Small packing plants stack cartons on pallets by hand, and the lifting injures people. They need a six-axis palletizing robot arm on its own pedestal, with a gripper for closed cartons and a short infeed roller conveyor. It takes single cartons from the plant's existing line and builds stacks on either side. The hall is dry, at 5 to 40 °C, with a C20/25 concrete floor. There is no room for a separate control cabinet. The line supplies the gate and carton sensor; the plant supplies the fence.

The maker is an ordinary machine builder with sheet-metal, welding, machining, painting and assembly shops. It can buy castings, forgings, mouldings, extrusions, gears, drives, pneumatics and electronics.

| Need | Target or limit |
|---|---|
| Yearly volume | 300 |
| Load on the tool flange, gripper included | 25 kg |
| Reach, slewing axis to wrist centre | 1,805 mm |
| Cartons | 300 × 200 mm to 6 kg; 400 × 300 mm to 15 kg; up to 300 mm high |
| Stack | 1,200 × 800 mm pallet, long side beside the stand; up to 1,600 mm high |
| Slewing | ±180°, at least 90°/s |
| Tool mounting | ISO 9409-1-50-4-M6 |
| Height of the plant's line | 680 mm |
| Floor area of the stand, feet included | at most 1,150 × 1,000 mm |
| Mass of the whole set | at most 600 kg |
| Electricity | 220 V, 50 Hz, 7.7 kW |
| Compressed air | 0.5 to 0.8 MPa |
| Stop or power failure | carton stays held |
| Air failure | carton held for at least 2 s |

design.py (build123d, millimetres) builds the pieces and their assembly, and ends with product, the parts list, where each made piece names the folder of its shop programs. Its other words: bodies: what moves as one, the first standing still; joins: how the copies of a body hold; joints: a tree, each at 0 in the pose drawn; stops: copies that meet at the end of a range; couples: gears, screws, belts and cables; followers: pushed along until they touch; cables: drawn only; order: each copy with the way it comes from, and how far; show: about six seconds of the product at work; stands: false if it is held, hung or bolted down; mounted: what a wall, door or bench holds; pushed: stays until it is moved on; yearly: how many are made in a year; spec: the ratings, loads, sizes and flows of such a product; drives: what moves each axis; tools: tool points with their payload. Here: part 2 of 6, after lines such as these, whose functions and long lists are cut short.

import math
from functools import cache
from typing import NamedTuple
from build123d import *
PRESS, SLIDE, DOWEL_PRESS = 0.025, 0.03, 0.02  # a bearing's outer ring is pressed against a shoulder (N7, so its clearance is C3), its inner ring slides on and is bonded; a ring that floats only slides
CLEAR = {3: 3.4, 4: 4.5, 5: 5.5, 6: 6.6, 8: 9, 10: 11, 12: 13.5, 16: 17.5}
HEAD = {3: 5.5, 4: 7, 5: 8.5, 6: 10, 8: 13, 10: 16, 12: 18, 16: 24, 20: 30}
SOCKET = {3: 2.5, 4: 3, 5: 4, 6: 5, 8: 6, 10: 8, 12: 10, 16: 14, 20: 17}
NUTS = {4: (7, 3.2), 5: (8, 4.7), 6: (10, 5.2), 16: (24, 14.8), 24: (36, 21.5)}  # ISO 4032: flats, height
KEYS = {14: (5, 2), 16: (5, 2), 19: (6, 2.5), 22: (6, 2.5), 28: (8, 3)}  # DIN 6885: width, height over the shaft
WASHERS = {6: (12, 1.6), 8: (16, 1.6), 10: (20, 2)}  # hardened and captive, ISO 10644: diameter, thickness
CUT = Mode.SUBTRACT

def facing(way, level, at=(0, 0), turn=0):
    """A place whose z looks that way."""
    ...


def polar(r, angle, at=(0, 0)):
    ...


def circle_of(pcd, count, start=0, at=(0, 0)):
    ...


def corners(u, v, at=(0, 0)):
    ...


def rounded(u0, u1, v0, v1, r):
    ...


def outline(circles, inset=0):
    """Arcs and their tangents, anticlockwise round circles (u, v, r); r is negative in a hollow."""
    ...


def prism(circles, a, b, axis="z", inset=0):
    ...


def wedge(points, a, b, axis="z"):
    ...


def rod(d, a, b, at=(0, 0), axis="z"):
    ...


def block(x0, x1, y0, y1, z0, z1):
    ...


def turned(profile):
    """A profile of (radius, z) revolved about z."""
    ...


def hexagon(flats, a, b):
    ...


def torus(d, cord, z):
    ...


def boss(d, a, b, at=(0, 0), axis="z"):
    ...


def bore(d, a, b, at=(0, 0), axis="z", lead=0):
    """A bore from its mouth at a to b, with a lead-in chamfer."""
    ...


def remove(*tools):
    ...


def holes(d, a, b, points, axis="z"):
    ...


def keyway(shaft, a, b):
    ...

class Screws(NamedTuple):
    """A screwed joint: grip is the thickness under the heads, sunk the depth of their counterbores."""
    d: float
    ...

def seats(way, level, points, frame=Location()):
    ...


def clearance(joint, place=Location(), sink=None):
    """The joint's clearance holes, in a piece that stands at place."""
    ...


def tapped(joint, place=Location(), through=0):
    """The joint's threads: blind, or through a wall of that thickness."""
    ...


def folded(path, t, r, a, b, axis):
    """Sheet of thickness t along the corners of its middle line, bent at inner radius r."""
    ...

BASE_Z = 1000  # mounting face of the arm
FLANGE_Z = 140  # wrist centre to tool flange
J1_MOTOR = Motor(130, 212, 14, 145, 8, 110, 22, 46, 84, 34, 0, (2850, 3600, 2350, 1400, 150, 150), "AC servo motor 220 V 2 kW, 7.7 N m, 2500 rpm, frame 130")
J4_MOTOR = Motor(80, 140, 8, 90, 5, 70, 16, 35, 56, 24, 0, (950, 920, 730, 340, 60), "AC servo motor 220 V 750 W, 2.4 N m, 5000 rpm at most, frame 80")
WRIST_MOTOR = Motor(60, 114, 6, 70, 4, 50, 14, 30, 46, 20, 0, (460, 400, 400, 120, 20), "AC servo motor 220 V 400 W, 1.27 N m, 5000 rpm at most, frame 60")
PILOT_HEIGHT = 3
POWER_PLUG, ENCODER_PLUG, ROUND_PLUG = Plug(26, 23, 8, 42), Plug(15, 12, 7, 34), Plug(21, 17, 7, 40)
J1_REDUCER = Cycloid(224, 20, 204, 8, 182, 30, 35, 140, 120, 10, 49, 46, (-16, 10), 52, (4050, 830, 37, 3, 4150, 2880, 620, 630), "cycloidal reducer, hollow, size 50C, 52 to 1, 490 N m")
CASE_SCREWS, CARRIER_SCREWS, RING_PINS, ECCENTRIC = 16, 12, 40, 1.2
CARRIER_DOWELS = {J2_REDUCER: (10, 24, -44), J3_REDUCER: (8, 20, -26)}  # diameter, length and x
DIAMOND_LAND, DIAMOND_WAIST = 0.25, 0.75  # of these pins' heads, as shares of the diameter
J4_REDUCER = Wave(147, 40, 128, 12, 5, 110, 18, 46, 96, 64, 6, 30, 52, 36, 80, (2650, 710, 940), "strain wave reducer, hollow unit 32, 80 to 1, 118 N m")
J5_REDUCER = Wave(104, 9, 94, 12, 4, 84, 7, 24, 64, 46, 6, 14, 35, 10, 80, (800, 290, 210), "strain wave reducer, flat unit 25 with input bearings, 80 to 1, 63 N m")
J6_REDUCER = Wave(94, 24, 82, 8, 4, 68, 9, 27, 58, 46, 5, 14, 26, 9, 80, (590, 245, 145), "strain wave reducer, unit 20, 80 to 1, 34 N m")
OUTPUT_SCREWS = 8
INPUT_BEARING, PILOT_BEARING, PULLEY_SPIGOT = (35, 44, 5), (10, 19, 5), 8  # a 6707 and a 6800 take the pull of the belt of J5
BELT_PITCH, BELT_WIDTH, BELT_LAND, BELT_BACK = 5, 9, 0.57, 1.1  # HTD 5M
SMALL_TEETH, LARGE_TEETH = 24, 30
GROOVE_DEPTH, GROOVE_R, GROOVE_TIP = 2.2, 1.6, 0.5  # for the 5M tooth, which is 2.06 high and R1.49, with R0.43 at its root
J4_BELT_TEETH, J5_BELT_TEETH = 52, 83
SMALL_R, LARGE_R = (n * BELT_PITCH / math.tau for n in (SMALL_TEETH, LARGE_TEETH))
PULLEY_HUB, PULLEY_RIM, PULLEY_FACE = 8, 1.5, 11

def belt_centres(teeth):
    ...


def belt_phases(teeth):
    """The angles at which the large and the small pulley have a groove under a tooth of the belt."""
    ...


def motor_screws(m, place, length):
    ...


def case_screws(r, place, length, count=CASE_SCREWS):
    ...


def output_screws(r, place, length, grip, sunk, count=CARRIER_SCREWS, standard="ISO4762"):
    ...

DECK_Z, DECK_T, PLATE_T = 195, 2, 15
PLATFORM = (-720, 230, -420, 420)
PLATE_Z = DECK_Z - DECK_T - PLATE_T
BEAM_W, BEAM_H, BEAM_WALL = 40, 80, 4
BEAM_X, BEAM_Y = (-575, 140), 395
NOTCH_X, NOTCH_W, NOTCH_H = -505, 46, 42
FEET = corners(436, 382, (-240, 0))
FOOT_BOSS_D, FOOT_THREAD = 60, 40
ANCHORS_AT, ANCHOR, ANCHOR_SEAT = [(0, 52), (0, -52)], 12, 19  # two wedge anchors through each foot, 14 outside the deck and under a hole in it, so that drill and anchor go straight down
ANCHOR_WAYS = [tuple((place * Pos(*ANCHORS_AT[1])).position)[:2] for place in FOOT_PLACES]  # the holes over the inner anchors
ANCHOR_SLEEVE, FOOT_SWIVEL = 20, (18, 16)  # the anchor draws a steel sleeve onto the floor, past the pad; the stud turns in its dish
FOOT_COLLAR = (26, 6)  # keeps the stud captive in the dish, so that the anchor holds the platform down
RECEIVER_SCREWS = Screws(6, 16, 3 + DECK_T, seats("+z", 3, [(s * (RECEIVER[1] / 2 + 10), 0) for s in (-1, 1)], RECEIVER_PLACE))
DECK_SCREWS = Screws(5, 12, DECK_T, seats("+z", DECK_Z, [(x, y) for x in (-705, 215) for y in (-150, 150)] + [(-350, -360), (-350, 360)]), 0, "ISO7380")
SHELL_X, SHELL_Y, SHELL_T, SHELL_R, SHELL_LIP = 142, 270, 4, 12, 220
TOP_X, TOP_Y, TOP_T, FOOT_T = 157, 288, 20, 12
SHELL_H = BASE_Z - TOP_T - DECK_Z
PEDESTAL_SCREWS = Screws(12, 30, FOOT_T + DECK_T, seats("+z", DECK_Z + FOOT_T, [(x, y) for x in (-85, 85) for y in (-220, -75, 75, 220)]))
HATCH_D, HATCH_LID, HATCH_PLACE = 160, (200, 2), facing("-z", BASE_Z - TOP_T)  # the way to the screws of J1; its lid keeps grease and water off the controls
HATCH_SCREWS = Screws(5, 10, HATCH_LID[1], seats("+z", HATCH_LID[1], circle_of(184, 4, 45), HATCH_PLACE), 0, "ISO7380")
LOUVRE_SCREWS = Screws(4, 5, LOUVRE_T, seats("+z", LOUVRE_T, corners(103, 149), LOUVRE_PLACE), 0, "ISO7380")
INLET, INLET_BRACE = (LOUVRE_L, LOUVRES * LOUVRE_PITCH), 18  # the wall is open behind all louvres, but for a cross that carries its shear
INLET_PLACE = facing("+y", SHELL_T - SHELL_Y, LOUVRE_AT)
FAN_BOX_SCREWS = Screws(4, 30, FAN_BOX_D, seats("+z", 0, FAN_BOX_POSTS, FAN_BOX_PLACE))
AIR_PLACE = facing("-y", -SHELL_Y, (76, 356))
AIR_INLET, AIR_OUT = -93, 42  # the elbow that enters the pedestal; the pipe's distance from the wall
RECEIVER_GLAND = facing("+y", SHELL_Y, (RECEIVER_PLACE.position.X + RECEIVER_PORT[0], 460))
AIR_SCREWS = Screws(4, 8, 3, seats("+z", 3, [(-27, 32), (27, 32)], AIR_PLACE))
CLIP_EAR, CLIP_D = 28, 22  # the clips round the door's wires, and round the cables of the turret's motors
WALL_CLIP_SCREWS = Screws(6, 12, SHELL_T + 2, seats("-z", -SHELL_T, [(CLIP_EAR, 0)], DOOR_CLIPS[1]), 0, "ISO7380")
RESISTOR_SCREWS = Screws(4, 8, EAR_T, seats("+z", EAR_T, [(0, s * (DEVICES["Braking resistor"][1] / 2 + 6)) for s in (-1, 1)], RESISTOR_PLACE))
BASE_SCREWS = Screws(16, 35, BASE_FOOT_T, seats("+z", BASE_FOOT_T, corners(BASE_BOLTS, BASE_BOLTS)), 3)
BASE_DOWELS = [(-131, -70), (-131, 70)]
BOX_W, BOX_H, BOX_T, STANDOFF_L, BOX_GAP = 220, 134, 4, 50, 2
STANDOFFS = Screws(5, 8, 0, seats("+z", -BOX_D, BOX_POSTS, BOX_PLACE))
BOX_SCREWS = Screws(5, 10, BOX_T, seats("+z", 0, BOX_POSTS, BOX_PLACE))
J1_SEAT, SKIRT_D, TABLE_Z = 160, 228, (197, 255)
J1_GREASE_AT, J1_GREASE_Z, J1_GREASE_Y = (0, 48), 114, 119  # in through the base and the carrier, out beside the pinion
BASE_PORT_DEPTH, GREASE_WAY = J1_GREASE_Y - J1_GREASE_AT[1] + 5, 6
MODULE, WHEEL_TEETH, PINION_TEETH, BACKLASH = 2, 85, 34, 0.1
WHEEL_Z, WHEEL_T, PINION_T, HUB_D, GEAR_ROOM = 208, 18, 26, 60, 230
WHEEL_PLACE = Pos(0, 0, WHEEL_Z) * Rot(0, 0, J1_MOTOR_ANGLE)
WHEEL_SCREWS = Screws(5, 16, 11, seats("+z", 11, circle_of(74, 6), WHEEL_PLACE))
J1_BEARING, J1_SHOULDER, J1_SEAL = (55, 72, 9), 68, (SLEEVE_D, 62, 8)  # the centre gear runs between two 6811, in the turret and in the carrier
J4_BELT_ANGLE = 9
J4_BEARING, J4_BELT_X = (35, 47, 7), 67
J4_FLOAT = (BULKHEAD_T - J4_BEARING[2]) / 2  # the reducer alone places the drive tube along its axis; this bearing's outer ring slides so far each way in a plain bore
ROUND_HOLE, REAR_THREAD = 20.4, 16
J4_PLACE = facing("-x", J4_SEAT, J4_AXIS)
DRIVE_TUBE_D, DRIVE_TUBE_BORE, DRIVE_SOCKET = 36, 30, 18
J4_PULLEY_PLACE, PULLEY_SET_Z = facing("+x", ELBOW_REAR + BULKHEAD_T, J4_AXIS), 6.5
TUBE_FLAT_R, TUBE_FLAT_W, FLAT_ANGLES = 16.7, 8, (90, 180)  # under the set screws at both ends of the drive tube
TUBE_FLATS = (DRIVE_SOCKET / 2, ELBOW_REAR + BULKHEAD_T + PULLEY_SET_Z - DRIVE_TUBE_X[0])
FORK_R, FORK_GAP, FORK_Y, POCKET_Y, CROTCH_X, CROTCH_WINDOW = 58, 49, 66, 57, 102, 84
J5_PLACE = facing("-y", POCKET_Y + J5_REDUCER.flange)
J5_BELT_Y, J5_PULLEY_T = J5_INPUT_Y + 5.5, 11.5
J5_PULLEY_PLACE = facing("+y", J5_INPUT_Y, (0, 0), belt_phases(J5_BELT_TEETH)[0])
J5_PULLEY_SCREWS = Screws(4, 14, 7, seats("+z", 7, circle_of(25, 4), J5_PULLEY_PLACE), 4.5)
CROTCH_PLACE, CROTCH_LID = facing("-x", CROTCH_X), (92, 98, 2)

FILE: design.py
CROTCH_SCREWS = Screws(4, 8, CROTCH_LID[2], seats("+z", CROTCH_LID[2], corners(37, 40), CROTCH_PLACE), 0, "ISO7380")
J5_BEARING, TRUNNION_PILOT, TRUNNION_FLANGE = (50, 65, 7), 66, (88, 5)
TRUNNION_PLACE = facing("+y", -POCKET_Y)
TRUNNION_SCREWS = Screws(4, 12, TRUNNION_FLANGE[1], seats("-z", -TRUNNION_FLANGE[1], circle_of(77, 6), TRUNNION_PLACE))
# The wrist's motors have flying leads. Their latching plugs stand in a row under the near side cover: J6 encoder, J6 power, J5 encoder, J5 power
LATCH_W, LATCH_L, LATCH_AXIS, LATCH_LUG = 16, 19, 9, (12, -10)  # a socket's width and length, the height of its axis, the place of its screw
LATCH_X, PLUG_PLATE, PLUG_PLATE_T, PLUG_SPACER = [54 + 25 * k for k in range(4)], rounded(46, 148, -LATCH_L, 12, 3), 3, (4.3, 8, 3)
PLUG_PLATE_PLACE, PLUG_PLATE_HOLES = facing("-y", -POCKET_Y - PLUG_SPACER[2]), [((a + b) / 2, 5) for a, b in zip(LATCH_X, LATCH_X[1:3])]
PLUG_PLATE_SCREWS = Screws(4, 12, PLUG_PLATE_T + PLUG_SPACER[2], seats("+z", PLUG_PLATE_T, PLUG_PLATE_HOLES, PLUG_PLATE_PLACE))
LATCH_PLACES = [PLUG_PLATE_PLACE * Pos(x, 0, PLUG_PLATE_T) for x in LATCH_X]
LATCH_SCREWS = Screws(3, 6, 3, [place * Pos(*LATCH_LUG, 3) for place in LATCH_PLACES])

BODY_R, NOSE_R, NOSE_Z, BODY_ROOM = 52, 48, 80, 32
BODY_Y = POCKET_Y + J5_REDUCER.flange - J5_REDUCER.out_z
J5_OUTPUT_SCREWS, J5_OUTPUT_SINK = output_screws(J5_REDUCER, J5_PLACE, 14, 4, 7, OUTPUT_SCREWS, "ISO10644"), 12.5
ADAPTER_T, ADAPTER_PLACE = 22, Pos(0, 0, NOSE_Z)
ADAPTER_SCREWS = Screws(5, 25, 16, seats("+z", 16, [polar(41, a) for a in (-22.5, 22.5, 157.5, 202.5)], ADAPTER_PLACE), 7)
ADAPTER_DOWELS, DOWEL_DEPTHS = circle_of(82, 2), (10, 7)  # in the wrist body, in the adapter
ADAPTER_MARK, FLANGE_MARK = [(-46, 0), (-50, 0)], [(-30, 0), (-34, 0)]
J6_MOTOR_PLACE = ADAPTER_PLACE * Rot(0, 0, -90)
J6_MOTOR_SCREWS = motor_screws(WRIST_MOTOR, J6_MOTOR_PLACE, 12)
J6_PLACE = ADAPTER_PLACE * Pos(0, 0, ADAPTER_T) * Rot(0, 0, 22.5)
J6_CASE_SCREWS = case_screws(J6_REDUCER, J6_PLACE, 30, J6_REDUCER.count)
J6_SHAFT_END, J6_HUB_END = WRIST_MOTOR.shaft_length - ADAPTER_T, J6_REDUCER.out_z - 12.5
J6_END_SCREWS = Screws(5, 16, J6_HUB_END - J6_SHAFT_END, seats("+z", J6_HUB_END, [(0, 0)]))
TOOL_FLANGE_D, TOOL_FLANGE_T = 63, FLANGE_Z - NOSE_Z - ADAPTER_T - J6_REDUCER.out_z
J6_OUTPUT_PLACE = Pos(0, 0, -TOOL_FLANGE_T - J6_REDUCER.out_z)  # from the tool
J6_OUTPUT_SCREWS = output_screws(J6_REDUCER, J6_OUTPUT_PLACE, 12, 5, 7, OUTPUT_SCREWS)
ISO_PCD, ISO_RECESS, ISO_DOWEL = 50, (31.5, 6), (25, 0)  # ISO 9409-1-50-4-M6

# ---------------------------------------------------------------- gripper

BRIDGE, BRIDGE_T, BRIDGE_BORE = (130, 130), 12, 25
BRIDGE_SPIGOT = (ISO_RECESS[0] - 0.02, 5)  # h7, in the flange's recess
BRIDGE_SCREWS = Screws(6, 20, BRIDGE_T, seats("+z", BRIDGE_T, circle_of(ISO_PCD, 4, 45)))
CROSS_BAR, CROSS_BAR_Y = (320, 20, 22), 55
CROSS_BAR_SCREWS = Screws(6, 25, BRIDGE_T, seats("-z", 0, corners(40, CROSS_BAR_Y)))
BAR_W, BAR_H, BAR_L, BAR_WALL, BAR_X, BAR_Z = 130, 46, 550, 3, 102, BRIDGE_T + CROSS_BAR[2]
BAR_PLACES = [Pos(s * BAR_X, 0, BAR_Z) for s in (-1, 1)]
SLOT_X, SLOT_LIP, PORT_X, PORT_Z = 44, 3, (-44, -22, 22, 44), 23
BAR_SCREWS = Screws(6, 25, CROSS_BAR[2] - 7 + SLOT_LIP, [seat for place in BAR_PLACES for seat in seats("-z", 7 - CROSS_BAR[2], corners(SLOT_X, CROSS_BAR_Y), place)], 7)
CAP_T, CAP_POCKET, CAP_THREAD = 10, (108, 9, 4), 13
CAP_PLACES = [place * Rot(0, 0, turn) * facing("+y", BAR_L / 2, (0, PORT_Z)) for place in BAR_PLACES for turn in (0, 180)]
CAP_SCREWS = Screws(4, 16, 5.5, [seat for place in CAP_PLACES for seat in seats("+z", 5.5, [(x, 0) for x in PORT_X], place)], 5)
FOAM_T, FOAM_SLOT, METER_D, METER_X = 15, (30, 11), 2.5, 9
ORIFICE_D, ORIFICE_L = 0.4, 1  # throttles the holes that the carton leaves open
FOAM_SLOTS = [(x, 20 * k) for x in (-43, 0, 43) for k in range(-13, 14)]
EJECTOR_Y, EJECTOR_PORT, EJECTOR_RIB = 150, 14, (10, 12)
EJECTOR_PLACES = [place * facing("-z", 0, (0, EJECTOR_Y)) for place in BAR_PLACES]
EJECTOR_SCREWS = Screws(4, 10, 4, [seat for place in EJECTOR_PLACES for seat in seats("+z", 4, [(0, -46), (0, 46)], place)])
SWITCH_Y, SWITCH_THREAD, SWITCH_H = 230, 5, 34  # of the vacuum switches
SWITCH_PLACES = [place * facing("-z", 0, (0, SWITCH_Y)) for place in BAR_PLACES]
BLOW_Y, BLOW_H = 258, 26  # of the blow-off fittings
BLOW_PLACES = [place * facing("-z", 0, (0, BLOW_Y)) for place in BAR_PLACES]
BAR_GROOVE = (1, 6, 12)  # along each side: depth, width, level

# ---------------------------------------------------------------- conveyor

CHANNEL_L, CHANNEL_Z, CHANNEL_H, CHANNEL_W, CHANNEL_T, CHANNEL_Y = 1420, 556, 114, 32, 2.5, 205
GUARD_L, GUARD_H, GUARD_T = 1460, 42, 2
RAIL_PITCH, AXLE_Z, ROLLER_D = 45, 654, 50
RAIL_HOLES = [RAIL_PITCH * (k - 14.5) for k in range(30)]
WEB_HOLES = (CHANNEL_Z + 20, CHANNEL_Z + 62)  # the levels of the two lower rows
GUARD_HOLES = [(x, AXLE_Z - 3) for x in RAIL_HOLES]
ROLLER_X = [RAIL_HOLES[0], *RAIL_HOLES[3::2]]
SIDES = [Rot(0, 0, 0), Rot(0, 0, 180)]
RAIL_TOP, RAIL_EDGE, RAIL_MIDDLE = CHANNEL_Z + CHANNEL_H, CHANNEL_Y + CHANNEL_W, CHANNEL_Y + 19
GUIDE_L, GUIDE_TOP, GUIDE_CORNER = 1364, AXLE_Z + ROLLER_D / 2 + 30, 15  # the guards and the end cover rise 30 over the rollers, as side guides and end stop
AXLE_SCREWS = Screws(8, 16, CHANNEL_T, [facing(way, s * (CHANNEL_Y + CHANNEL_T), (x, AXLE_Z)) for x in ROLLER_X for way, s in (("+y", 1), ("-y", -1))])
GUARD_SCREW_X = (-698, -240, 240, 698)
GUARD_SCREWS = Screws(5, 10, GUARD_T + CHANNEL_T, seats("+z", RAIL_TOP + GUARD_T, [(x, s * RAIL_MIDDLE) for x in GUARD_SCREW_X[:-1] for s in (-1, 1)]), 0, "ISO7380")
END_SCREWS = Screws(5, 12, 2 * GUARD_T + CHANNEL_T, seats("+z", RAIL_TOP + 2 * GUARD_T, [(GUARD_SCREW_X[-1], s * RAIL_MIDDLE) for s in (-1, 1)]), 0, "ISO7380")
LEG_X, LEG, LEG_WALL, LEG_Z, NUT_PLATE_T = 430, (70, 40), 3, (230, 540), 16
LEG_Y = RAIL_EDGE - LEG[1] / 2
LEG_PLACES = [side * Pos(x, LEG_Y, 0) for side in SIDES for x in (-LEG_X, LEG_X)]
BRACE, BRACE_T, BRACE_Z, BRACE_BOLTS = (16, 70), 3, 385, (-18, 18)
BRACE_PLACES = [Pos(x + LEG[0] / 2, 0, BRACE_Z) for x in (-LEG_X, LEG_X)]
BRACE_SCREWS = Screws(6, 12, BRACE_T + LEG_WALL, [seat for place in BRACE_PLACES for seat in seats("+x", BRACE_T, corners(LEG_Y, BRACE_BOLTS[1]), place)])
LOCK_SCREWS = Screws(6, 16, 4, [place * facing("-y", -LEG[1] / 2 - 4, (0, LEG_Z[0] - NUT_PLATE_T / 2)) for place in LEG_PLACES])  # their tips bear on the feet's studs
FLANGE_HOLES = [140 * (k - 2.5) for k in range(6)]
BRACKET_W, BRACKET_T, BRACKET_R, BRACKET_EYE = 126, 3, 30, 482
BRACKET_HOLES = [(-16, 514), (16, 514), (0, BRACKET_EYE - 8)]
BACKING, BACKING_T, BACKING_Z = (52, 60), 6, 494  # inside the leg
BACKING_PLACE = facing("+y", LEG[1] / 2 - LEG_WALL - BACKING_T, (0, BACKING_Z))
BRACE_STRIP = (24, 56)  # takes the brace's screws inside the leg
BRACE_STRIP_PLACES = [facing("+x", place.position.X + LEG[0] / 2 - LEG_WALL - BACKING_T, (place.position.Y, BRACE_Z)) for place in LEG_PLACES]
LEG_SCREWS = Screws(6, 12, BRACKET_T + LEG_WALL, [seat for place in LEG_PLACES for seat in seats("+y", LEG[1] / 2 + BRACKET_T, BRACKET_HOLES, place)], 0, "ISO7380")
BRACKET_SCREWS = Screws(6, 12, BRACKET_T + CHANNEL_T, [seat for place in LEG_PLACES for seat in seats("-z", CHANNEL_Z - BRACKET_T, [(x, RAIL_MIDDLE - LEG_Y) for x in (-50, 50)], place)])


# ================================================================ standard parts

@cache
def make_screw(standard, d, length):
    """Socket cap screw, the same with a captive washer, or button head screw."""
    r, tip = d / 2, min(0.12 * d, 0.6)
    if standard == "ISO10644":
        with BuildPart() as screw:
            boss(WASHERS[d][0], 0, WASHERS[d][1])
            add(Pos(0, 0, WASHERS[d][1]) * make_screw("ISO4762", d, length))
        return screw.part
    if standard == "ISO4762":
        height, head = d, [(HEAD[d] / 2, 0), (HEAD[d] / 2, 0.9 * d), (0.45 * HEAD[d], d)]
    else:
        height, head = 0.55 * d, [(0.95 * d, 0), (0.95 * d, 0.08 * d), (0.8 * d, 0.3 * d), (0.42 * d, 0.55 * d)]
    with BuildPart() as screw:
        add(turned([(0, -length), (r - tip, -length), (r, tip - length), (r, 0), *head, (0, height)]))
        add(hexagon(SOCKET[d] * (1 if standard == "ISO4762" else 0.8), 0.45 * height, height), mode=CUT)
    return screw.part


def make_set_screw(d, length):
    with BuildPart() as screw:
        add(turned([(0, -length), (0.38 * d, -length), (d / 2, 0.12 * d - length), (d / 2, 0), (0, 0)]))
        add(hexagon(d / 2, -0.4 * length, 0), mode=CUT)
    return screw.part


def make_nut(d, size=None):
    flats, height = size or NUTS[d]
    with BuildPart() as nut:
        add(hexagon(flats, 0, height))
        bore(d, 0, height)
    return nut.part


def make_standoff():
    with BuildPart() as standoff:
        add(hexagon(8, 0, STANDOFF_L))
        boss(STANDOFFS.d, -STANDOFFS.length, 0)
        bore(BOX_SCREWS.d, STANDOFF_L, STANDOFF_L - BOX_SCREWS.length)
    return standoff.part


def make_ring(inside, outside, height):
    """A washer or a spacer."""
    with BuildPart() as ring:
        boss(outside, 0, height)
        bore(inside, 0, height)
    return ring.part


def make_dowel(d, length):
    with BuildPart() as pin:
        boss(d, 0, length)
        chamfer(pin.edges().filter_by(GeomType.CIRCLE), 0.1 * d)
    return pin.part


def make_diamond_pin(d, length):
    """A round shank on a head that bears on two lands only, along y: it clocks a piece that a pilot centres, and gives way toward that pilot."""
    with BuildPart() as pin:
        boss(d - SLIDE, 0, length / 2)
        boss(d, length / 2, length)
        chamfer([pin.edges().sort_by(Axis.Z)[end] for end in (0, -1)], 0.1 * d)
        for turn in (0, 180):
            add(Rot(0, 0, turn) * wedge([(DIAMOND_WAIST * d / 2, 0), (DIAMOND_LAND * d / 2, d / 2), (d, d / 2), (d, -d / 2), (DIAMOND_LAND * d / 2, -d / 2)], 0, length / 2), mode=CUT)
    return pin.part


def make_bearing_ring(size, outer):
    """The inner ring of a ball bearing, or its outer ring with the balls' track."""
    d, od, width = size
    split = d + 0.36 * (od - d)
    with BuildPart() as ring:
        add(make_ring(split + 0.1, od, width) if outer else make_ring(d, split, width))
        if outer:
            add(torus(0.42 * d + 0.58 * od, 0.15 * (od - d), width / 2), mode=CUT)
    return ring.part


def make_unit_bearing(size):
    """A ball bearing that comes with a reducer, in one piece"""
    d, od, width = size
    with BuildPart() as ring:
        add(make_ring(d + 0.1, od, width))
        add(torus((d + od) / 2, 0.25 * (od - d), width / 2), mode=CUT)
    return ring.part


def make_lip_seal(d, od, width):
    r, h = d / 2, (od - d) / 2
    section = [(0.22, 0), (1, 0), (1, 1), (0.75, 1), (0.75, 0.3), (0.35, 0.3), (0.35, 0.92), (0.2, 0.92), (0, 0.72), (0, 0.66)]
    with BuildPart() as seal:
        add(turned([(r + a * h, b * width) for a, b in section]))
    return seal.part


GLAND_THREAD, GLAND_H, LOCK_NUT_H = 9, 24, 5


def make_gland(thread, cable):
    """Cable gland; its thread lies below z = 0."""
    with BuildPart() as gland:
        boss(thread, -GLAND_THREAD, 0)
        add([hexagon(thread + 4, 0, 5), hexagon(thread + 3, 8, 17)])
        add(turned([(0, 5), (thread / 2, 5), (thread / 2, 20), (cable / 2 + 2, GLAND_H), (0, GLAND_H)]))
        bore(cable + 0.4, -GLAND_THREAD, GLAND_H)
    return gland.part


def make_lock_nut(thread):
    return make_nut(thread, (thread + 5, LOCK_NUT_H))


ROUND_NECK, ROUND_BACK, ELBOW_CONTACTS = 14, 13, 5
ELBOW_MOUTH = facing("+y", 11, (0, 16))  # where the plug sits on an angled socket


def make_round_socket():
    """Its flange lies behind a wall of 4, whose outside is z = 0."""
    with BuildPart() as socket:
        add(turned([(0, -ROUND_BACK), (9, -ROUND_BACK), (9, -7), (13, -7), (13, -4), (10, -4), (10, ROUND_NECK), (7.5, ROUND_NECK), (7.5, 6), (0, 6)]))
    return socket.part


def make_elbow_socket():
    """Angled, with its neck along y; its stud lies below z = 0."""
    with BuildPart() as socket:
        boss(REAR_THREAD, -GLAND_THREAD, 0)
        add(hexagon(20, 0, 3))
        add(turned([(0, 3), (9.5, 3), (9.5, 25), (7.5, 27), (0, 27)]))
        add(ELBOW_MOUTH * rod(ROUND_PLUG.thread, -ELBOW_MOUTH.position.Y, ROUND_PLUG.neck))
        bore(REAR_THREAD - 3, -GLAND_THREAD, ELBOW_CONTACTS)
    return socket.part


def make_round_plug(p):
    """z = 0 is the mouth of its coupling nut."""
    r, nut = p.d / 2, p.neck + 6
    with BuildPart() as plug:
        add(turned([(0, 0), (r, 0), (r, nut), (r - 1.5, nut + 1), (r - 1.5, p.length - 8), (r - 3.5, p.length), (0, p.length)]))
        bore(p.thread, 0, p.neck + 0.5)
    return plug.part


def make_latch_socket(rows):
    """Three cells wide, with a foot; it lies on z = 0 and its mouth looks along y."""
    w, h = LATCH_W / 2, 2 * rows + 2
    with BuildPart() as socket:
        add([block(-w, w, -LATCH_L, 0, 0, LATCH_AXIS + h), block(0, LATCH_LUG[0] + 4, LATCH_LUG[1] - 5, LATCH_LUG[1] + 5, 0, LATCH_SCREWS.grip)])
        remove(block(1.5 - w, w - 1.5, -9, 0, LATCH_AXIS - h + 1.5, LATCH_AXIS + h - 1.5))
        bore(CLEAR[LATCH_SCREWS.d], 0, LATCH_SCREWS.grip, LATCH_LUG)
    return socket.part


def make_latch_plug(rows):
    w, h = LATCH_W / 2 - 1, 2 * rows + 1
    with BuildPart() as plug:
        add([block(-w, w, 0, LATCH_L, LATCH_AXIS - h, LATCH_AXIS + h), block(0.5 - w, w - 0.5, -8.5, 0, LATCH_AXIS - h + 0.5, LATCH_AXIS + h - 0.5)])
        add([block(-2.5, 2.5, 2, 5, LATCH_AXIS, LATCH_AXIS + h + 2), block(-2.5, 2.5, -7, 14, LATCH_AXIS + h + 1, LATCH_AXIS + h + 2.5)])  # latch
    return plug.part


def make_earth_lug():
    with BuildPart() as lug:
        add([rod(10, 0, 1), block(0, 12, -2.5, 2.5, 0, 1), rod(7, 9, 19, (0, 3.5), "x")])
        bore(5.3, 0, 1)
        bore(5, 19, 11, (0, 3.5), "x")
    return lug.part


def make_port_fitting(kind):
    """Grease nipple, plug or breather, with an M8 stud."""
    with BuildPart() as fitting:
        boss(8, -8, 0)
        add(hexagon(11, 0, 5))
        if kind == "nipple":
            add(turned([(0, 5), (3, 5), (2.2, 11), (3.3, 13), (3.3, 15), (1.8, 18), (0, 18)]))
        if kind == "breather":
            boss(8, 5, 16)
            add(Solid.make_sphere(13, Plane.XY.offset(26)))
    return fitting.part


def make_p_clip(d):
    """What it holds runs along y."""
    with BuildPart() as clip:
        boss(d + 5, -7.5, 7.5, (0, d / 2 + 2.5), "y")
        add(block(0, CLIP_EAR + 8, -7.5, 7.5, 0, 2))
        bore(d + 0.4, -8, 8, (0, d / 2 + 2.5), "y")
        bore(CLEAR[6], 0, 2, (CLIP_EAR, 0))
    return clip.part


def make_foot(d, stud, neck, height, anchors=()):
    """Levelling foot: the steel dish, with its stud or, where it is anchored, with the seat that the stud turns in."""
    with BuildPart() as foot:
        add(turned([(0, 12), (d / 2, 12), (d / 2, 19), (0.42 * d, 24), (0.9 * stud, 0.55 * neck + 10), (0.85 * stud, neck), (0, neck)]))
        if anchors:
            seat = neck - FOOT_SWIVEL[1]
            bore(FOOT_SWIVEL[0], neck, seat)
            bore(FOOT_COLLAR[0], seat, seat + FOOT_COLLAR[1])
        else:
            boss(stud, neck, height)
        for at in anchors:
            boss(ANCHOR_SLEEVE, 0, 12, at)
            bore(CLEAR[ANCHOR], 0, ANCHOR_SEAT, at)
            bore(28, ANCHOR_SEAT, neck, at)
    return foot.part


def make_foot_stud(d, stud, neck, height):
    seat = neck - FOOT_SWIVEL[1]
    with BuildPart() as part:
        boss(stud, neck, height)
        boss(FOOT_SWIVEL[0], seat, neck)
        boss(FOOT_COLLAR[0], seat, seat + FOOT_COLLAR[1])
    return part.part


def make_foot_pad(d, anchors=()):
    with BuildPart() as pad:
        boss(d, 0, 12)
        fillet(pad.edges().sort_by(Axis.Z)[0], 3)
        for at in anchors:
            bore(ANCHOR_SLEEVE, 0, 12, at)
    return pad.part


def make_anchor():
    with BuildPart() as anchor:  # stud, washer and nut; its 80 mm in the concrete are left out
        add([rod(ANCHOR, -ANCHOR_SEAT, 16), rod(24, 0, 2.5), hexagon(18, 2.5, 13.3)])
    return anchor.part


# ================================================================ servo motors: z = 0 is the flange's face, the sockets look along x

def motor_levels(m):
    """Where the stator's room begins and ends, and where the brake's room ends."""
    rear = m.cap_length - m.length
    return -m.flange - 6, 0.68 * rear, rear + 6


def motor_sockets(m):
    """The ends of the angled sockets for power and brake and for the encoder; the small motors' leads come out there."""
    back = motor_levels(m)[2]
    if m is J4_MOTOR:
        return [(-12, 31, m.cap_length - m.length), (0, 0, -m.length)]
    if m is WRIST_MOTOR:
        return [(m.cap / 2 + 1, s * 4, m.cap_length - m.length - 5) for s in (1, -1)]
    return [(m.frame / 2 + 36, 0, back + (45 if m.ribs else 80)), (m.cap / 2 + 44, 0, m.cap_length / 2 - m.length)]


def motor_mouths(m):
    """Where the two plugs of a large motor sit; they point toward the axis of J1, or to the rear."""
    side = 1 if m is J1_MOTOR else -1
    return [facing("+y" if side > 0 else "-y", side * out, (x - 14, z)) for (x, y, z), out in zip(motor_sockets(m), (15, 10))]


def cap_screws(m):
    return circle_of(m.cap + 16, 3, 60)


@cache
def make_motor_housing(m):
    front, middle, back = motor_levels(m)
    r, rear, inner, journal = m.frame / 2, m.cap_length - m.length, 0.41 * m.frame, m.shaft / 2 + 3.05
    power, encoder = motor_sockets(m)
    with BuildPart() as housing:
        with BuildSketch():
            Rectangle(m.frame, m.frame)
            Circle(m.pcd / 2 + HEAD[m.screw] / 2 + m.frame / 100, mode=Mode.INTERSECT)
        extrude(amount=-m.flange)
        with BuildSketch(Plane.XY.offset(rear)):
            if m.ribs:
                Circle(r - 7)
                with PolarLocations(r - 4, m.ribs, 180 / m.ribs):
                    Rectangle(11, 4.5)
            else:
                RectangleRounded(m.frame - 1, m.frame - 1, 0.2 * m.frame)
                with PolarLocations(m.pcd / 2 + 5, 4, 45):
                    Circle(HEAD[m.screw] / 2 + 6.2, mode=CUT)
        extrude(amount=-m.flange - rear)
        if m is J1_MOTOR:  # two pairs of grooves in each side
            add([Rot(0, 0, 90 * k) * block(r - 3, r, y - 1.5, y + 1.5, rear, -m.flange - 50) for k in range(4) for y in (-33, -25, 25, 33)], mode=CUT)
        if m.ribs:  # end shield, and the lugs of the cap
            add(turned([(0, rear), (r - 2, rear), (r, rear + 2), (r, rear + 30), (0, rear + 30)]))
            add([prism([(0, 0, m.cap / 2 - 8), (*at, 6)], rear - 3, rear) for at in cap_screws(m)])
        add(turned([(0, -m.length), (m.cap / 2 - 3, -m.length), (m.cap / 2, 3 - m.length), (m.cap / 2, rear), (0, rear)]))
        add(turned([(0, 0), (m.pilot / 2 - 0.02, 0), (m.pilot / 2 - 0.02, PILOT_HEIGHT - 0.5), (m.pilot / 2 - 0.5, PILOT_HEIGHT), (0, PILOT_HEIGHT)]))
        if m.frame > 100:  # terminal boxes
            add(prism(rounded(-21, 21, power[2] - 24, power[2] + 24, 4), r - 12, r + 8, "x"))
            add(prism(rounded(-14, 14, encoder[2] - 10, encoder[2] + 10, 2), m.cap / 2 - 6, m.cap / 2 + 6, "x"))
        rooms = [(journal, PILOT_HEIGHT), (journal, front), (inner, front), (inner, middle), (journal, middle), (journal, middle - 5), (inner, middle - 5), (inner, back),
                 (journal, back), (journal, rear), (m.cap / 2 - 3, rear), (m.cap / 2 - 3, 4 - m.length)]
        add(turned([(0, PILOT_HEIGHT), *rooms, (0, 4 - m.length)]), mode=CUT)
        holes(m.screw if m is J4_MOTOR else CLEAR[m.screw], -m.flange, 0, circle_of(m.pcd, 4, 45))
        if m is WRIST_MOTOR:  # the outlet of its leads lies behind the body, so that it slides through its window
            add(block(m.cap / 2 - 2, power[0], -8, 8, power[2] - 4, rear))
    return housing.part


def make_motor_fittings(m):
    """The bright parts of a large motor: its two sockets, and the screws of its terminal box and its cap."""
    power, encoder = motor_sockets(m)
    box, rear = m.frame / 2 + 8, m.cap_length - m.length
    with BuildPart() as fittings:
        for (end, y, z), start, d in ((power, box, 28), (encoder, m.cap / 2 + 6, 17)):
            add(facing("+x", start, (y, z)) * turned([(0, 0), (d / 2 - 2, 0), (d / 2 - 2, 3), (d / 2, 3), (d / 2, end - start - 2), (d / 2 - 2, end - start), (0, end - start)]))
        add([mouth * rod(p.thread, -abs(mouth.position.Y), p.neck) for mouth, p in zip(motor_mouths(m), (POWER_PLUG, ENCODER_PLUG))])
        add([rod(5.5, box, box + 2, at, "x") for at in corners(16, 19, power[1:])])
        if m.ribs:
            add([rod(7, rear - 6, rear - 3, at) for at in cap_screws(m)])
    return fittings.part


@cache
def make_motor_stator(m):
    front, middle, back = motor_levels(m)
    outer, inner, head = 0.41 * m.frame, 0.25 * m.frame, 0.11 * m.frame
    with BuildPart() as stator:
        add(turned([(inner + 2, front - 2), (outer - 3, front - 2), (outer - 3, front - head), (outer, front - head), (outer, middle + head), (outer - 3, middle + head),
                    (outer - 3, middle + 2), (inner + 2, middle + 2), (inner + 2, middle + head), (inner, middle + head), (inner, front - head), (inner + 2, front - head)]))
    return stator.part


def end_thread(m):
    return 8 if m.shaft > 25 else 6 if m.shaft > 16 else 5


@cache
def make_motor_rotor(m):
    front, middle, back = motor_levels(m)
    width, height = KEYS[m.shaft]
    head, rear = 0.11 * m.frame, m.cap_length - m.length
    with BuildPart() as rotor:
        add(turned([(0, m.shaft_length), (m.shaft / 2 - 0.6, m.shaft_length), (m.shaft / 2, m.shaft_length - 0.6), (m.shaft / 2, 0), (0, 0)]))
        boss(m.shaft + 6, rear - 1, PILOT_HEIGHT + 1 if m is not J1_MOTOR else m.shaft_length + 0.5 - PINION_T)
        boss(0.5 * m.frame - 1, middle + head, front - head)  # magnets
        boss(m.shaft + 12, front - 3, front - 0.1)  # collars at the bearings
        boss(m.shaft + 12, middle + 0.1, middle + 3)
        boss(0.6 * m.frame, back + 1, back + 3)  # brake disc
        boss(8, rear - 8, rear)
        add(prism([(m.shaft_length - 17, 0, width / 2 - 0.01), (m.shaft_length - 5, 0, width / 2 - 0.01)], m.shaft / 2 - 2, m.shaft / 2 + height, "z").rotate(Axis.Y, -90).rotate(Axis.Z, 180))
        bore(end_thread(m), m.shaft_length, m.shaft_length - 20)
    return rotor.part


@cache
def make_motor_brake(m):
    front, middle, back = motor_levels(m)
    with BuildPart() as brake:
        boss(0.82 * m.frame, back + 3.2, middle - 5)
        bore(m.shaft + 10, back, middle)
        add(Pos(0, 0, back + 6) * make_ring(0.5 * m.frame, 0.7 * m.frame, middle - back - 14), mode=CUT)  # coil
    return brake.part


@cache
def make_motor_encoder(m):
    rear = m.cap_length - m.length
    with BuildPart() as encoder:
        boss(m.cap - 10, 6 - m.length, rear)
        bore(m.shaft + 8, rear, rear - 2)
        bore(8.2, rear, rear - 9)
    return encoder.part


MOTOR_PARTS = {"housing": "#2c2d30 paint", "stator": "copper", "rotor": "bright steel", "brake": "blackened steel", "encoder": "green plastic", "fittings": "chrome"}



def ring_radius(r):
    return r.pilot / 2 - 8


def planet_radius(r):
    return 16.5 if r is J1_REDUCER else 0.68 * r.cranks


def make_cycloid_case(r):
    inner, front = ring_radius(r), r.out_z - 5
    with BuildPart() as case:
        add(turned([(inner, -r.back), (r.pilot / 2 - 1, -r.back), (r.pilot / 2 - 0.02, 1 - r.back), (r.pilot / 2 - 0.02, 0), (r.od / 2, 0), (r.od / 2, r.flange),
                    (r.pilot / 2, r.flange), (r.pilot / 2, front), (inner, front)]))
        add([rod(0.065 * inner, *r.discs, at) for at in circle_of(2 * inner, RING_PINS)])
        add(Pos(0, 0, -9.6) * make_ring(r.pilot - 4, r.od, 3.2), mode=CUT)  # groove of the O-ring
        holes(CLEAR[r.screw], 0, r.flange, circle_of(r.pcd, CASE_SCREWS, 180 / CASE_SCREWS))
    return case.part


def make_cycloid_bearings(r):
    """The two angular main bearings."""
    inner, outer = r.out_d / 2 + 0.05, ring_radius(r)
    with BuildPart() as pair:
        for z in (r.discs[0] - 10.5, r.discs[1] + 0.5):
            add(Pos(0, 0, z) * make_ring(2 * inner, 2 * outer, 10))
            add(torus(inner + outer, 5, z + 5), mode=CUT)
    return pair.part


def make_cycloid_lip_seal(r):
    with BuildPart() as seal:
        add(Pos(0, 0, r.out_z - 5) * Rot(180, 0, 0) * make_lip_seal(r.out_d, 2 * ring_radius(r), 7))
    return seal.part


def make_cycloid_o_ring(r):
    """A cord of 2.4 in the pilot's groove, which is 2 deep."""
    with BuildPart() as ring:
        add(torus(r.pilot - 1.6, 2.4, -8))
    return ring.part

def make_cycloid_carrier(r):
    with BuildPart() as carrier:
        boss(r.out_d, -r.back, r.discs[0] - 0.2)
        add(turned([(0, r.discs[1] + 0.2), (r.out_d / 2, r.discs[1] + 0.2), (r.out_d / 2, r.out_z - 0.5), (r.out_d / 2 - 0.5, r.out_z), (0, r.out_z)]))
        add([rod(0.16 * r.out_d, r.discs[0] - 1, r.discs[1] + 1, at) for at in circle_of(2 * r.cranks, 3, 60)])  # posts
        bore(r.centre, -r.back, r.out_z)
        holes(0.12 * r.out_d, -r.back, r.discs[1] + 5, circle_of(2 * r.cranks, 3))
        holes(r.out_screw, r.out_z - 1.9 * r.out_screw, r.out_z, circle_of(r.out_pcd, CARRIER_SCREWS, 180 / CARRIER_SCREWS))
        if r is J1_REDUCER:  # the seat of the centre gear's bearing, and the grease's way
            bore(J1_BEARING[1], -r.back, J1_BEARING[2] - r.back)
            bore(J1_SHOULDER, -r.back, J1_BEARING[2] + 1 - r.back)
            bore(GREASE_WAY, -r.back, r.out_z, (J1_GREASE_AT[0], -J1_GREASE_AT[1]))
        else:
            d, length, at = CARRIER_DOWELS[r]
            bore(d, r.out_z, r.out_z - length / 2 - 1, (at, 0), lead=0.5)
    return carrier.part


def disc_layers(r):
    middle = sum(r.discs) / 2
    return (r.discs[0], middle - 0.2, ECCENTRIC), (middle + 0.2, r.discs[1], -ECCENTRIC)


def make_cycloid_discs(r):
    with BuildPart() as discs:
        for a, b, shift in disc_layers(r):
            boss(1.935 * ring_radius(r) - 2 * ECCENTRIC - 0.4, a, b, (shift, 0))
            bore(r.centre + 4, a, b, (shift, 0))
            holes(0.19 * r.out_d, a, b, circle_of(2 * r.cranks, 3, 0, (shift, 0)))
            holes(0.16 * r.out_d + 2 * ECCENTRIC + 1, a, b, circle_of(2 * r.cranks, 3, 60, (shift, 0)))
    return discs.part


def make_cycloid_cranks(r):
    """Three cranks, each with its planet gear."""
    with BuildPart() as cranks:
        for x, y in circle_of(2 * r.cranks, 3):
            boss(0.12 * r.out_d, -r.back - 3, r.discs[1] + 5, (x, y))
            boss(2 * planet_radius(r), -r.back - 11, -r.back - 2, (x, y))
            for a, b, shift in disc_layers(r):
                boss(0.19 * r.out_d, a, b, (x + shift, y))
    return cranks.part


def make_input_gear(r, m, reach):
    """Sun gear with its keyed hub, from the motor's flange; reach is the distance to the reducer's seat."""
    end, sun = reach - r.back - 2, r.cranks - planet_radius(r) - 0.2
    with BuildPart() as gear:
        boss(m.shaft + 14, 12, end - 10)
        boss(2 * sun, end - 10, end)
        bore(m.shaft + 0.02, 12, m.shaft_length, lead=0.5)
        keyway(m.shaft, 12, m.shaft_length)
        bore(CLEAR[end_thread(m)], m.shaft_length, end)
    return gear.part


def make_centre_gear():
    """The hollow sun gear of J1, with a journal and a shoulder at each end; z = 0 is the face that carries the wheel."""
    r, low, high = J1_REDUCER, J1_SEAT + J1_REDUCER.back - WHEEL_Z, GEAR_ROOM - WHEEL_Z - 0.3
    sun, hub, seat, width = r.cranks - planet_radius(r) - 0.2, (HUB_D - SLIDE) / 2, (J1_BEARING[0] - SLIDE) / 2, J1_BEARING[2]
    with BuildPart() as gear:
        add(turned([(23, low - width), (seat, low - width), (seat, low), (hub, low), (hub, low + 1), (sun, low + 1), (sun, -6.5), (43, -6.5), (43, 0), (hub, 0), (hub, high), (seat, high),
                    (seat, high + width - 0.5), (seat - 0.5, high + width), (23, high + width)]))
        tapped(WHEEL_SCREWS, WHEEL_PLACE, 6.5)
    return gear.part


CYCLOID_PARTS = {"case": "blackened steel", "bearings": "bright steel", "lip seal": "black rubber", "O-ring": "black rubber", "carrier": "grey steel", "discs": "bright steel",
                 "cranks": "blackened steel", "input gear": "bright steel"}



def make_wave_housing(w):
    """Circular spline and the outer ring of the crossed roller bearing."""
    cup, race, plate, hub = w.out_d / 2 - 3, w.out_d / 2 + 0.1, w.out_z - 12, w.in_d / 2 + 0.1
    with BuildPart() as housing:
        add(turned([(hub, -w.back), (w.pilot / 2 - 0.8, -w.back), (w.pilot / 2 - 0.02, 0.8 - w.back), (w.pilot / 2 - 0.02, 0), (w.od / 2, 0), (w.od / 2, w.flange),
                    (w.pilot / 2 - 0.02, w.flange), (w.pilot / 2 - 0.02, w.out_z - 2.5), (race, w.out_z - 2.5), (race, plate + 7), (race + 2.5, plate + 4.5), (race, plate + 2),
                    (race, plate - 0.2), (cup + 0.2, plate - 0.2), (cup + 0.2, 3 - w.back), (hub, 3 - w.back)]))
        holes(CLEAR[w.screw], 0, w.flange, circle_of(w.pcd, w.count, 180 / w.count))
        if w is J5_REDUCER:
            boss(INPUT_BEARING[1] + 8, 1 - w.in_length, -w.back)
            bore(INPUT_BEARING[1], 1 - w.in_length, 3 - w.back)
    return housing.part


def make_wave_output(w):
    """Flexspline, and the output on its rollers."""
    cup, race, plate, centre = w.out_d / 2 - 3, w.out_d / 2, w.out_z - 12, w.centre / 2
    with BuildPart() as output:
        add(turned([(centre, plate), (cup - 1, plate), (cup - 1, 3.5 - w.back), (cup, 3.5 - w.back), (cup, plate), (race, plate), (race, plate + 2.2), (race + 2.3, plate + 4.5),
                    (race, plate + 6.8), (race, w.out_z - 0.5), (race - 0.5, w.out_z), (centre, w.out_z)]))
        holes(w.out_screw, w.out_z - 10, w.out_z, circle_of(w.out_pcd, OUTPUT_SCREWS, 180 / OUTPUT_SCREWS))
        if w is J5_REDUCER:
            bore(PILOT_BEARING[1], plate, plate + PILOT_BEARING[2])
    return output.part


def make_wave_generator(w):
    cam, low = w.out_d / 2 - 4.2, 3.2 - w.back
    with BuildPart() as generator:
        boss(w.in_d, -w.in_length, w.out_z - 12.5)
        boss(2 * cam, low, low + 0.15 * w.out_d)
        add(torus(2 * cam - 7, 4, low + 0.075 * w.out_d), mode=CUT)  # the flexible bearing's balls
        if w is J4_REDUCER:  # hollow, with the socket of the drive tube
            bore(w.centre, -w.in_length, w.out_z)
            bore(J4_BEARING[0] + 0.02, -w.in_length, DRIVE_SOCKET - w.in_length, lead=0.5)
            add([J4_PLACE.inverse() * seat * rod(5, -9, 3) for seat in TUBE_SET_SCREWS], mode=CUT)
        if w is J5_REDUCER:  # closed, with the pulley's pilot and a journal
            bore(w.centre, -w.in_length, PULLEY_SPIGOT + 1 - w.in_length, lead=0.5)
            boss(PILOT_BEARING[0], 0, w.out_z - 12 + PILOT_BEARING[2])
            tapped(J5_PULLEY_SCREWS, J5_PLACE)
        if w is J6_REDUCER:  # keyed, and drawn against the end of the motor's shaft
            bore(w.centre + 0.02, -w.in_length, J6_SHAFT_END, lead=0.5)
            keyway(w.centre, -w.in_length, J6_SHAFT_END)
            clearance(J6_END_SCREWS)
    return generator.part


TUBE_SET_SCREWS = [J4_PLACE * Rot(0, 0, -a) * facing("+x", TUBE_FLAT_R + 8, (0, TUBE_FLATS[0] - J4_REDUCER.in_length)) for a in FLAT_ANGLES]
PULLEY_SET_SCREWS = [Rot(0, 0, a) * facing("+x", TUBE_FLAT_R + 5, (0, PULLEY_SET_Z)) for a in FLAT_ANGLES]
WAVE_PARTS = {"housing": "#1c1c1e paint", "output": "bright steel", "wave generator": "grey steel"}


# ================================================================ belts, pulleys and gears

def groove_centres(teeth):
    """The centres of the bottom of a groove that lies on x, and of the tip beside it."""
    outside = teeth * BELT_PITCH / math.tau - BELT_LAND
    root, crown = outside - GROOVE_DEPTH + GROOVE_R, outside - GROOVE_TIP + 0.02
    x = (root**2 + crown**2 - (GROOVE_R + GROOVE_TIP) ** 2) / (2 * root)
    return Vector(root, 0), Vector(x, math.sqrt(crown**2 - x**2))


def grooves(teeth, a, b, start=0):
    """HTD 5M: a round bottom that runs into two rounded tips."""
    root, tip = groove_centres(teeth)
    inward, outward = (root - tip).normalized(), tip.normalized()
    left = [tip + way.normalized() * GROOVE_TIP for way in (inward, inward + outward, outward)] + [tip + outward * 2]
    right = [Vector(p.X, -p.Y) for p in left]
    gap = Face(Wire([Edge.make_three_point_arc(right[0], root - Vector(GROOVE_R, 0), left[0]), Edge.make_three_point_arc(*left[:3]),
                     *Wire.make_polygon([*left[2:], *right[:1:-1]], close=False).edges(), Edge.make_three_point_arc(*right[2::-1])]))
    add([Pos(0, 0, a) * Rot(0, 0, start + 360 * k / teeth) * Solid.extrude(gap, (0, 0, b - a)) for k in range(teeth)], mode=CUT)


def make_belt(teeth):
    """The large pulley lies at the origin, the small one along x."""
    c = belt_centres(teeth)
    slant = math.asin((LARGE_R - SMALL_R) / c)
    run, wrap = c * math.cos(slant), SMALL_R * (math.pi - 2 * slant)

    def spot(s, inward):
        s %= teeth * BELT_PITCH
        if s < run or run + wrap <= s < 2 * run + wrap:
            side, s = (1, s) if s < run else (-1, 2 * run + wrap - s)
            return (LARGE_R - inward) * math.sin(slant) + s * math.cos(slant), side * ((LARGE_R - inward) * math.cos(slant) - s * math.sin(slant))
        if s < run + wrap:
            return polar(SMALL_R - inward, 90 - math.degrees(slant + (s - run) / SMALL_R), (c, 0))
        return polar(LARGE_R - inward, math.degrees(slant - (s - 2 * run - wrap) / LARGE_R) - 90)

    tooth = [(-1.9, 0), (-1.52, 0.3), (-1.4, 1.1), (-0.85, 1.8), (0, 2.06), (0.85, 1.8), (1.4, 1.1), (1.52, 0.3), (1.9, 0)]
    with BuildPart() as belt:
        add(prism([(0, 0, LARGE_R + BELT_BACK), (c, 0, SMALL_R + BELT_BACK)], -BELT_WIDTH / 2, BELT_WIDTH / 2))
        add(wedge([spot(k * BELT_PITCH + u, BELT_LAND + h - 0.02) for k in range(teeth) for u, h in tooth], -BELT_WIDTH, BELT_WIDTH), mode=CUT)
    return belt.part


def make_motor_pulley(m):
    """Flanged, keyed pulley; z = 0 is the end of its hub."""
    low, high = PULLEY_HUB + PULLEY_RIM, PULLEY_HUB + PULLEY_RIM + PULLEY_FACE
    with BuildPart() as pulley:
        boss(2 * (SMALL_R - BELT_LAND), low, high)
        grooves(SMALL_TEETH, low, high)
        boss(28, 0, PULLEY_HUB)
        add([rod(42, PULLEY_HUB, low), rod(42, high, high + PULLEY_RIM)])
        bore(m.shaft + 0.02, 0, high + PULLEY_RIM, lead=0.5)
        keyway(m.shaft, 0, high + PULLEY_RIM)
        bore(4, 15, 0, (0, PULLEY_HUB - 3), "y")
    return pulley.part


PULLEY_R, J4_PULLEY_TEETH, J5_PULLEY_TEETH = LARGE_R - BELT_LAND, (11, 23), (0, J5_PULLEY_T)
J4_GROOVE_START = J4_BELT_ANGLE + belt_phases(J4_BELT_TEETH)[0]
J4_PULLEY_PROFILE = [(18, -J4_FLOAT), (19, -J4_FLOAT), (19, 2), (PULLEY_R, 2), (PULLEY_R, 23), (18, 23), (17.51, 22.5), (17.51, 0.5 - J4_FLOAT)]  # its nose stops on the bearing's inner ring
J5_PULLEY_PROFILE = [(0, -PULLEY_SPIGOT), (6.5, -PULLEY_SPIGOT), (6.98, 0.5 - PULLEY_SPIGOT), (6.98, 0), (PULLEY_R, 0), (PULLEY_R, J5_PULLEY_T), (0, J5_PULLEY_T)]


def make_j4_pulley():
    with BuildPart() as pulley:
        add(turned(J4_PULLEY_PROFILE))
        grooves(LARGE_TEETH, *J4_PULLEY_TEETH, J4_GROOVE_START)
        add([seat * rod(4, -6, 2) for seat in PULLEY_SET_SCREWS], mode=CUT)
    return pulley.part


def make_j5_pulley():
    with BuildPart() as pulley:
        add(turned(J5_PULLEY_PROFILE))
        grooves(LARGE_TEETH, *J5_PULLEY_TEETH)
        clearance(J5_PULLEY_SCREWS, J5_PULLEY_PLACE)
    return pulley.part


def gear_teeth(teeth, height):
    """Cuts involute teeth of 20 degrees; one of them lies on x."""
    pitch, angle = MODULE * teeth / 2, math.radians(20)
    base, root, tip = pitch * math.cos(angle), pitch - 1.25 * MODULE, pitch + MODULE
    involute = lambda a: math.tan(a) - a
    half = lambda r: math.degrees((math.pi * MODULE / 2 - BACKLASH) / (2 * pitch) + involute(angle) - involute(math.acos(min(base / r, 1))))
    flank = [root, pitch - 0.1 * MODULE, tip + 0.2]
    left, right = [polar(r, half(r)) for r in flank], [polar(r, 360 / teeth - half(r)) for r in flank]
    gap = Face(Wire([Edge.make_three_point_arc(*left), Edge.make_line(left[2], right[2]), Edge.make_three_point_arc(*right[::-1]), Edge.make_line(right[0], left[0])]))
    add([Rot(0, 0, 360 * k / teeth) * Solid.extrude(gap, (0, 0, height)) for k in range(teeth)], mode=CUT)


WHEEL_R, PINION_R = (MODULE * (n + 2) / 2 for n in (WHEEL_TEETH, PINION_TEETH))
WHEEL_PROFILE = [(HUB_D / 2 + 0.5, 0), (WHEEL_R, 0), (WHEEL_R, WHEEL_T), (WHEEL_R - 14, WHEEL_T), (WHEEL_R - 21, WHEEL_SCREWS.grip), (HUB_D / 2, WHEEL_SCREWS.grip), (HUB_D / 2, 0.5)]
PINION_PROFILE = [(11.5, 0), (PINION_R, 0), (PINION_R, PINION_T), (11.01, PINION_T), (11.01, 0.5)]


def make_j1_wheel():
    with BuildPart() as wheel:
        add(turned(WHEEL_PROFILE))
        gear_teeth(WHEEL_TEETH, WHEEL_T)
        clearance(WHEEL_SCREWS, WHEEL_PLACE)
    return wheel.part


def make_j1_pinion():
    with BuildPart() as pinion:
        add(turned(PINION_PROFILE))
        gear_teeth(PINION_TEETH, PINION_T)
        keyway(J1_MOTOR.shaft, 0, PINION_T)
    return pinion.part


# ================================================================ platform and pedestal

def plate(circles, t):
    with BuildSketch() as sketch:
        add(Face(outline(circles)))
    extrude(sketch.sketch, t, dir=(0, 0, 1))


def centred(w, h, r):
    return rounded(-w / 2, w / 2, -h / 2, h / 2, r)


def box_tube(w, h, wall, length):
    """Hollow section along z, w along x."""
    with BuildPart() as tube:
        with BuildSketch():
            RectangleRounded(w, h, 2 * wall)
            RectangleRounded(w - 2 * wall, h - 2 * wall, wall, mode=CUT)
        extrude(amount=length)
    return tube.part


def make_platform_plate():
    with BuildPart() as part:
        plate(rounded(*PLATFORM, 15), PLATE_T)
        holes(28, 0, PLATE_T, FEET + ANCHOR_WAYS)
        tapped(PEDESTAL_SCREWS, Pos(0, 0, PLATE_Z), PLATE_T)
        tapped(DECK_SCREWS, Pos(0, 0, PLATE_Z), PLATE_T)
        tapped(RECEIVER_SCREWS, Pos(0, 0, PLATE_Z), PLATE_T)
    return part.part


def make_deck():
    with BuildPart() as deck:
        plate(rounded(*PLATFORM, 15), DECK_T)
        holes(32, 0, DECK_T, FEET + ANCHOR_WAYS)
        clearance(PEDESTAL_SCREWS, Pos(0, 0, DECK_Z - DECK_T))
        clearance(DECK_SCREWS, Pos(0, 0, DECK_Z - DECK_T))
        clearance(RECEIVER_SCREWS, Pos(0, 0, DECK_Z - DECK_T))
    return deck.part


def make_side_beam(side):
    """A channel, open to the inside; z = 0 is its top."""
    t, web, edge = BEAM_WALL, side * (BEAM_Y + (BEAM_W - BEAM_WALL) / 2), side * (BEAM_Y - BEAM_W / 2)
    with BuildPart() as beam:
        add(folded([(edge, -t / 2), (web, -t / 2), (web, t / 2 - BEAM_H), (edge, t / 2 - BEAM_H)], t, t, *BEAM_X, "x"))
        add(prism(rounded(NOTCH_X - NOTCH_W / 2, NOTCH_X + NOTCH_W / 2, -2 * BEAM_H, NOTCH_H - BEAM_H, 8), -450, 450, "y"), mode=CUT)
    return beam.part


def make_front_beam():
    return make_side_beam(-1)


def make_back_beam():
    return make_side_beam(1)


def make_cross_tube():
    return box_tube(BEAM_W, BEAM_H, BEAM_WALL, 2 * BEAM_Y - BEAM_W)


def make_end_tube():
    return box_tube(BEAM_W, BEAM_H, BEAM_WALL, 2 * BEAM_Y + BEAM_W)


FOOT_BOSS_PROFILE = [(12, 0), (FOOT_BOSS_D / 2 - 1, 0), (FOOT_BOSS_D / 2, 1), (FOOT_BOSS_D / 2, BEAM_H), (12.5, BEAM_H), (12.5, FOOT_THREAD), (12, FOOT_THREAD)]


def make_foot_boss():
    with BuildPart() as part:
        add(turned(FOOT_BOSS_PROFILE))
    return part.part


def inlet_windows():
    with BuildSketch() as windows:
        Rectangle(*INLET)
        for s in (-1, 1):
            Rectangle(2 * INLET[1], INLET_BRACE, rotation=s * math.degrees(math.atan2(INLET[1], INLET[0])), mode=CUT)
        fillet(windows.vertices(), 5)
    return [Solid.extrude(face, (0, 0, -SHELL_T)) for face in windows.faces()]


def make_pedestal_shell():
    x, y, place = SHELL_X - SHELL_T / 2, SHELL_Y - SHELL_T / 2, Pos(0, 0, DECK_Z)
    openings = [*[INLET_PLACE * window for window in inlet_windows()], AIR_PLACE * rod(14, -SHELL_T, 0, (AIR_INLET, 0)), RECEIVER_GLAND * rod(16.4, -SHELL_T, 0)]
    with BuildPart() as shell:
        add(folded([(x, -SHELL_LIP), (x, -y), (-x, -y), (-x, y), (x, y), (x, SHELL_LIP)], SHELL_T, SHELL_R, 0, SHELL_H, "z"))
        add([place.inverse() * opening for opening in openings], mode=CUT)
        clearance(WALL_CLIP_SCREWS, place)
        for joint in (LOUVRE_SCREWS, FAN_BOX_SCREWS, AIR_SCREWS, RESISTOR_SCREWS):
            tapped(joint, place, SHELL_T)
    return shell.part


def make_pedestal_top():
    with BuildPart() as top:
        plate(centred(2 * TOP_X, 2 * TOP_Y, 12), TOP_T)
        bore(HATCH_D, 0, TOP_T)
        tapped(HATCH_SCREWS, Pos(0, 0, BASE_Z - TOP_T))
        tapped(BASE_SCREWS, Pos(0, 0, -TOP_T), TOP_T)
        holes(8 - DOWEL_PRESS, 0, TOP_T, BASE_DOWELS)
    return top.part


def make_hatch_lid():
    with BuildPart() as lid:
        plate([(0, 0, HATCH_LID[0] / 2)], HATCH_LID[1])
        clearance(HATCH_SCREWS, HATCH_PLACE)
    return lid.part
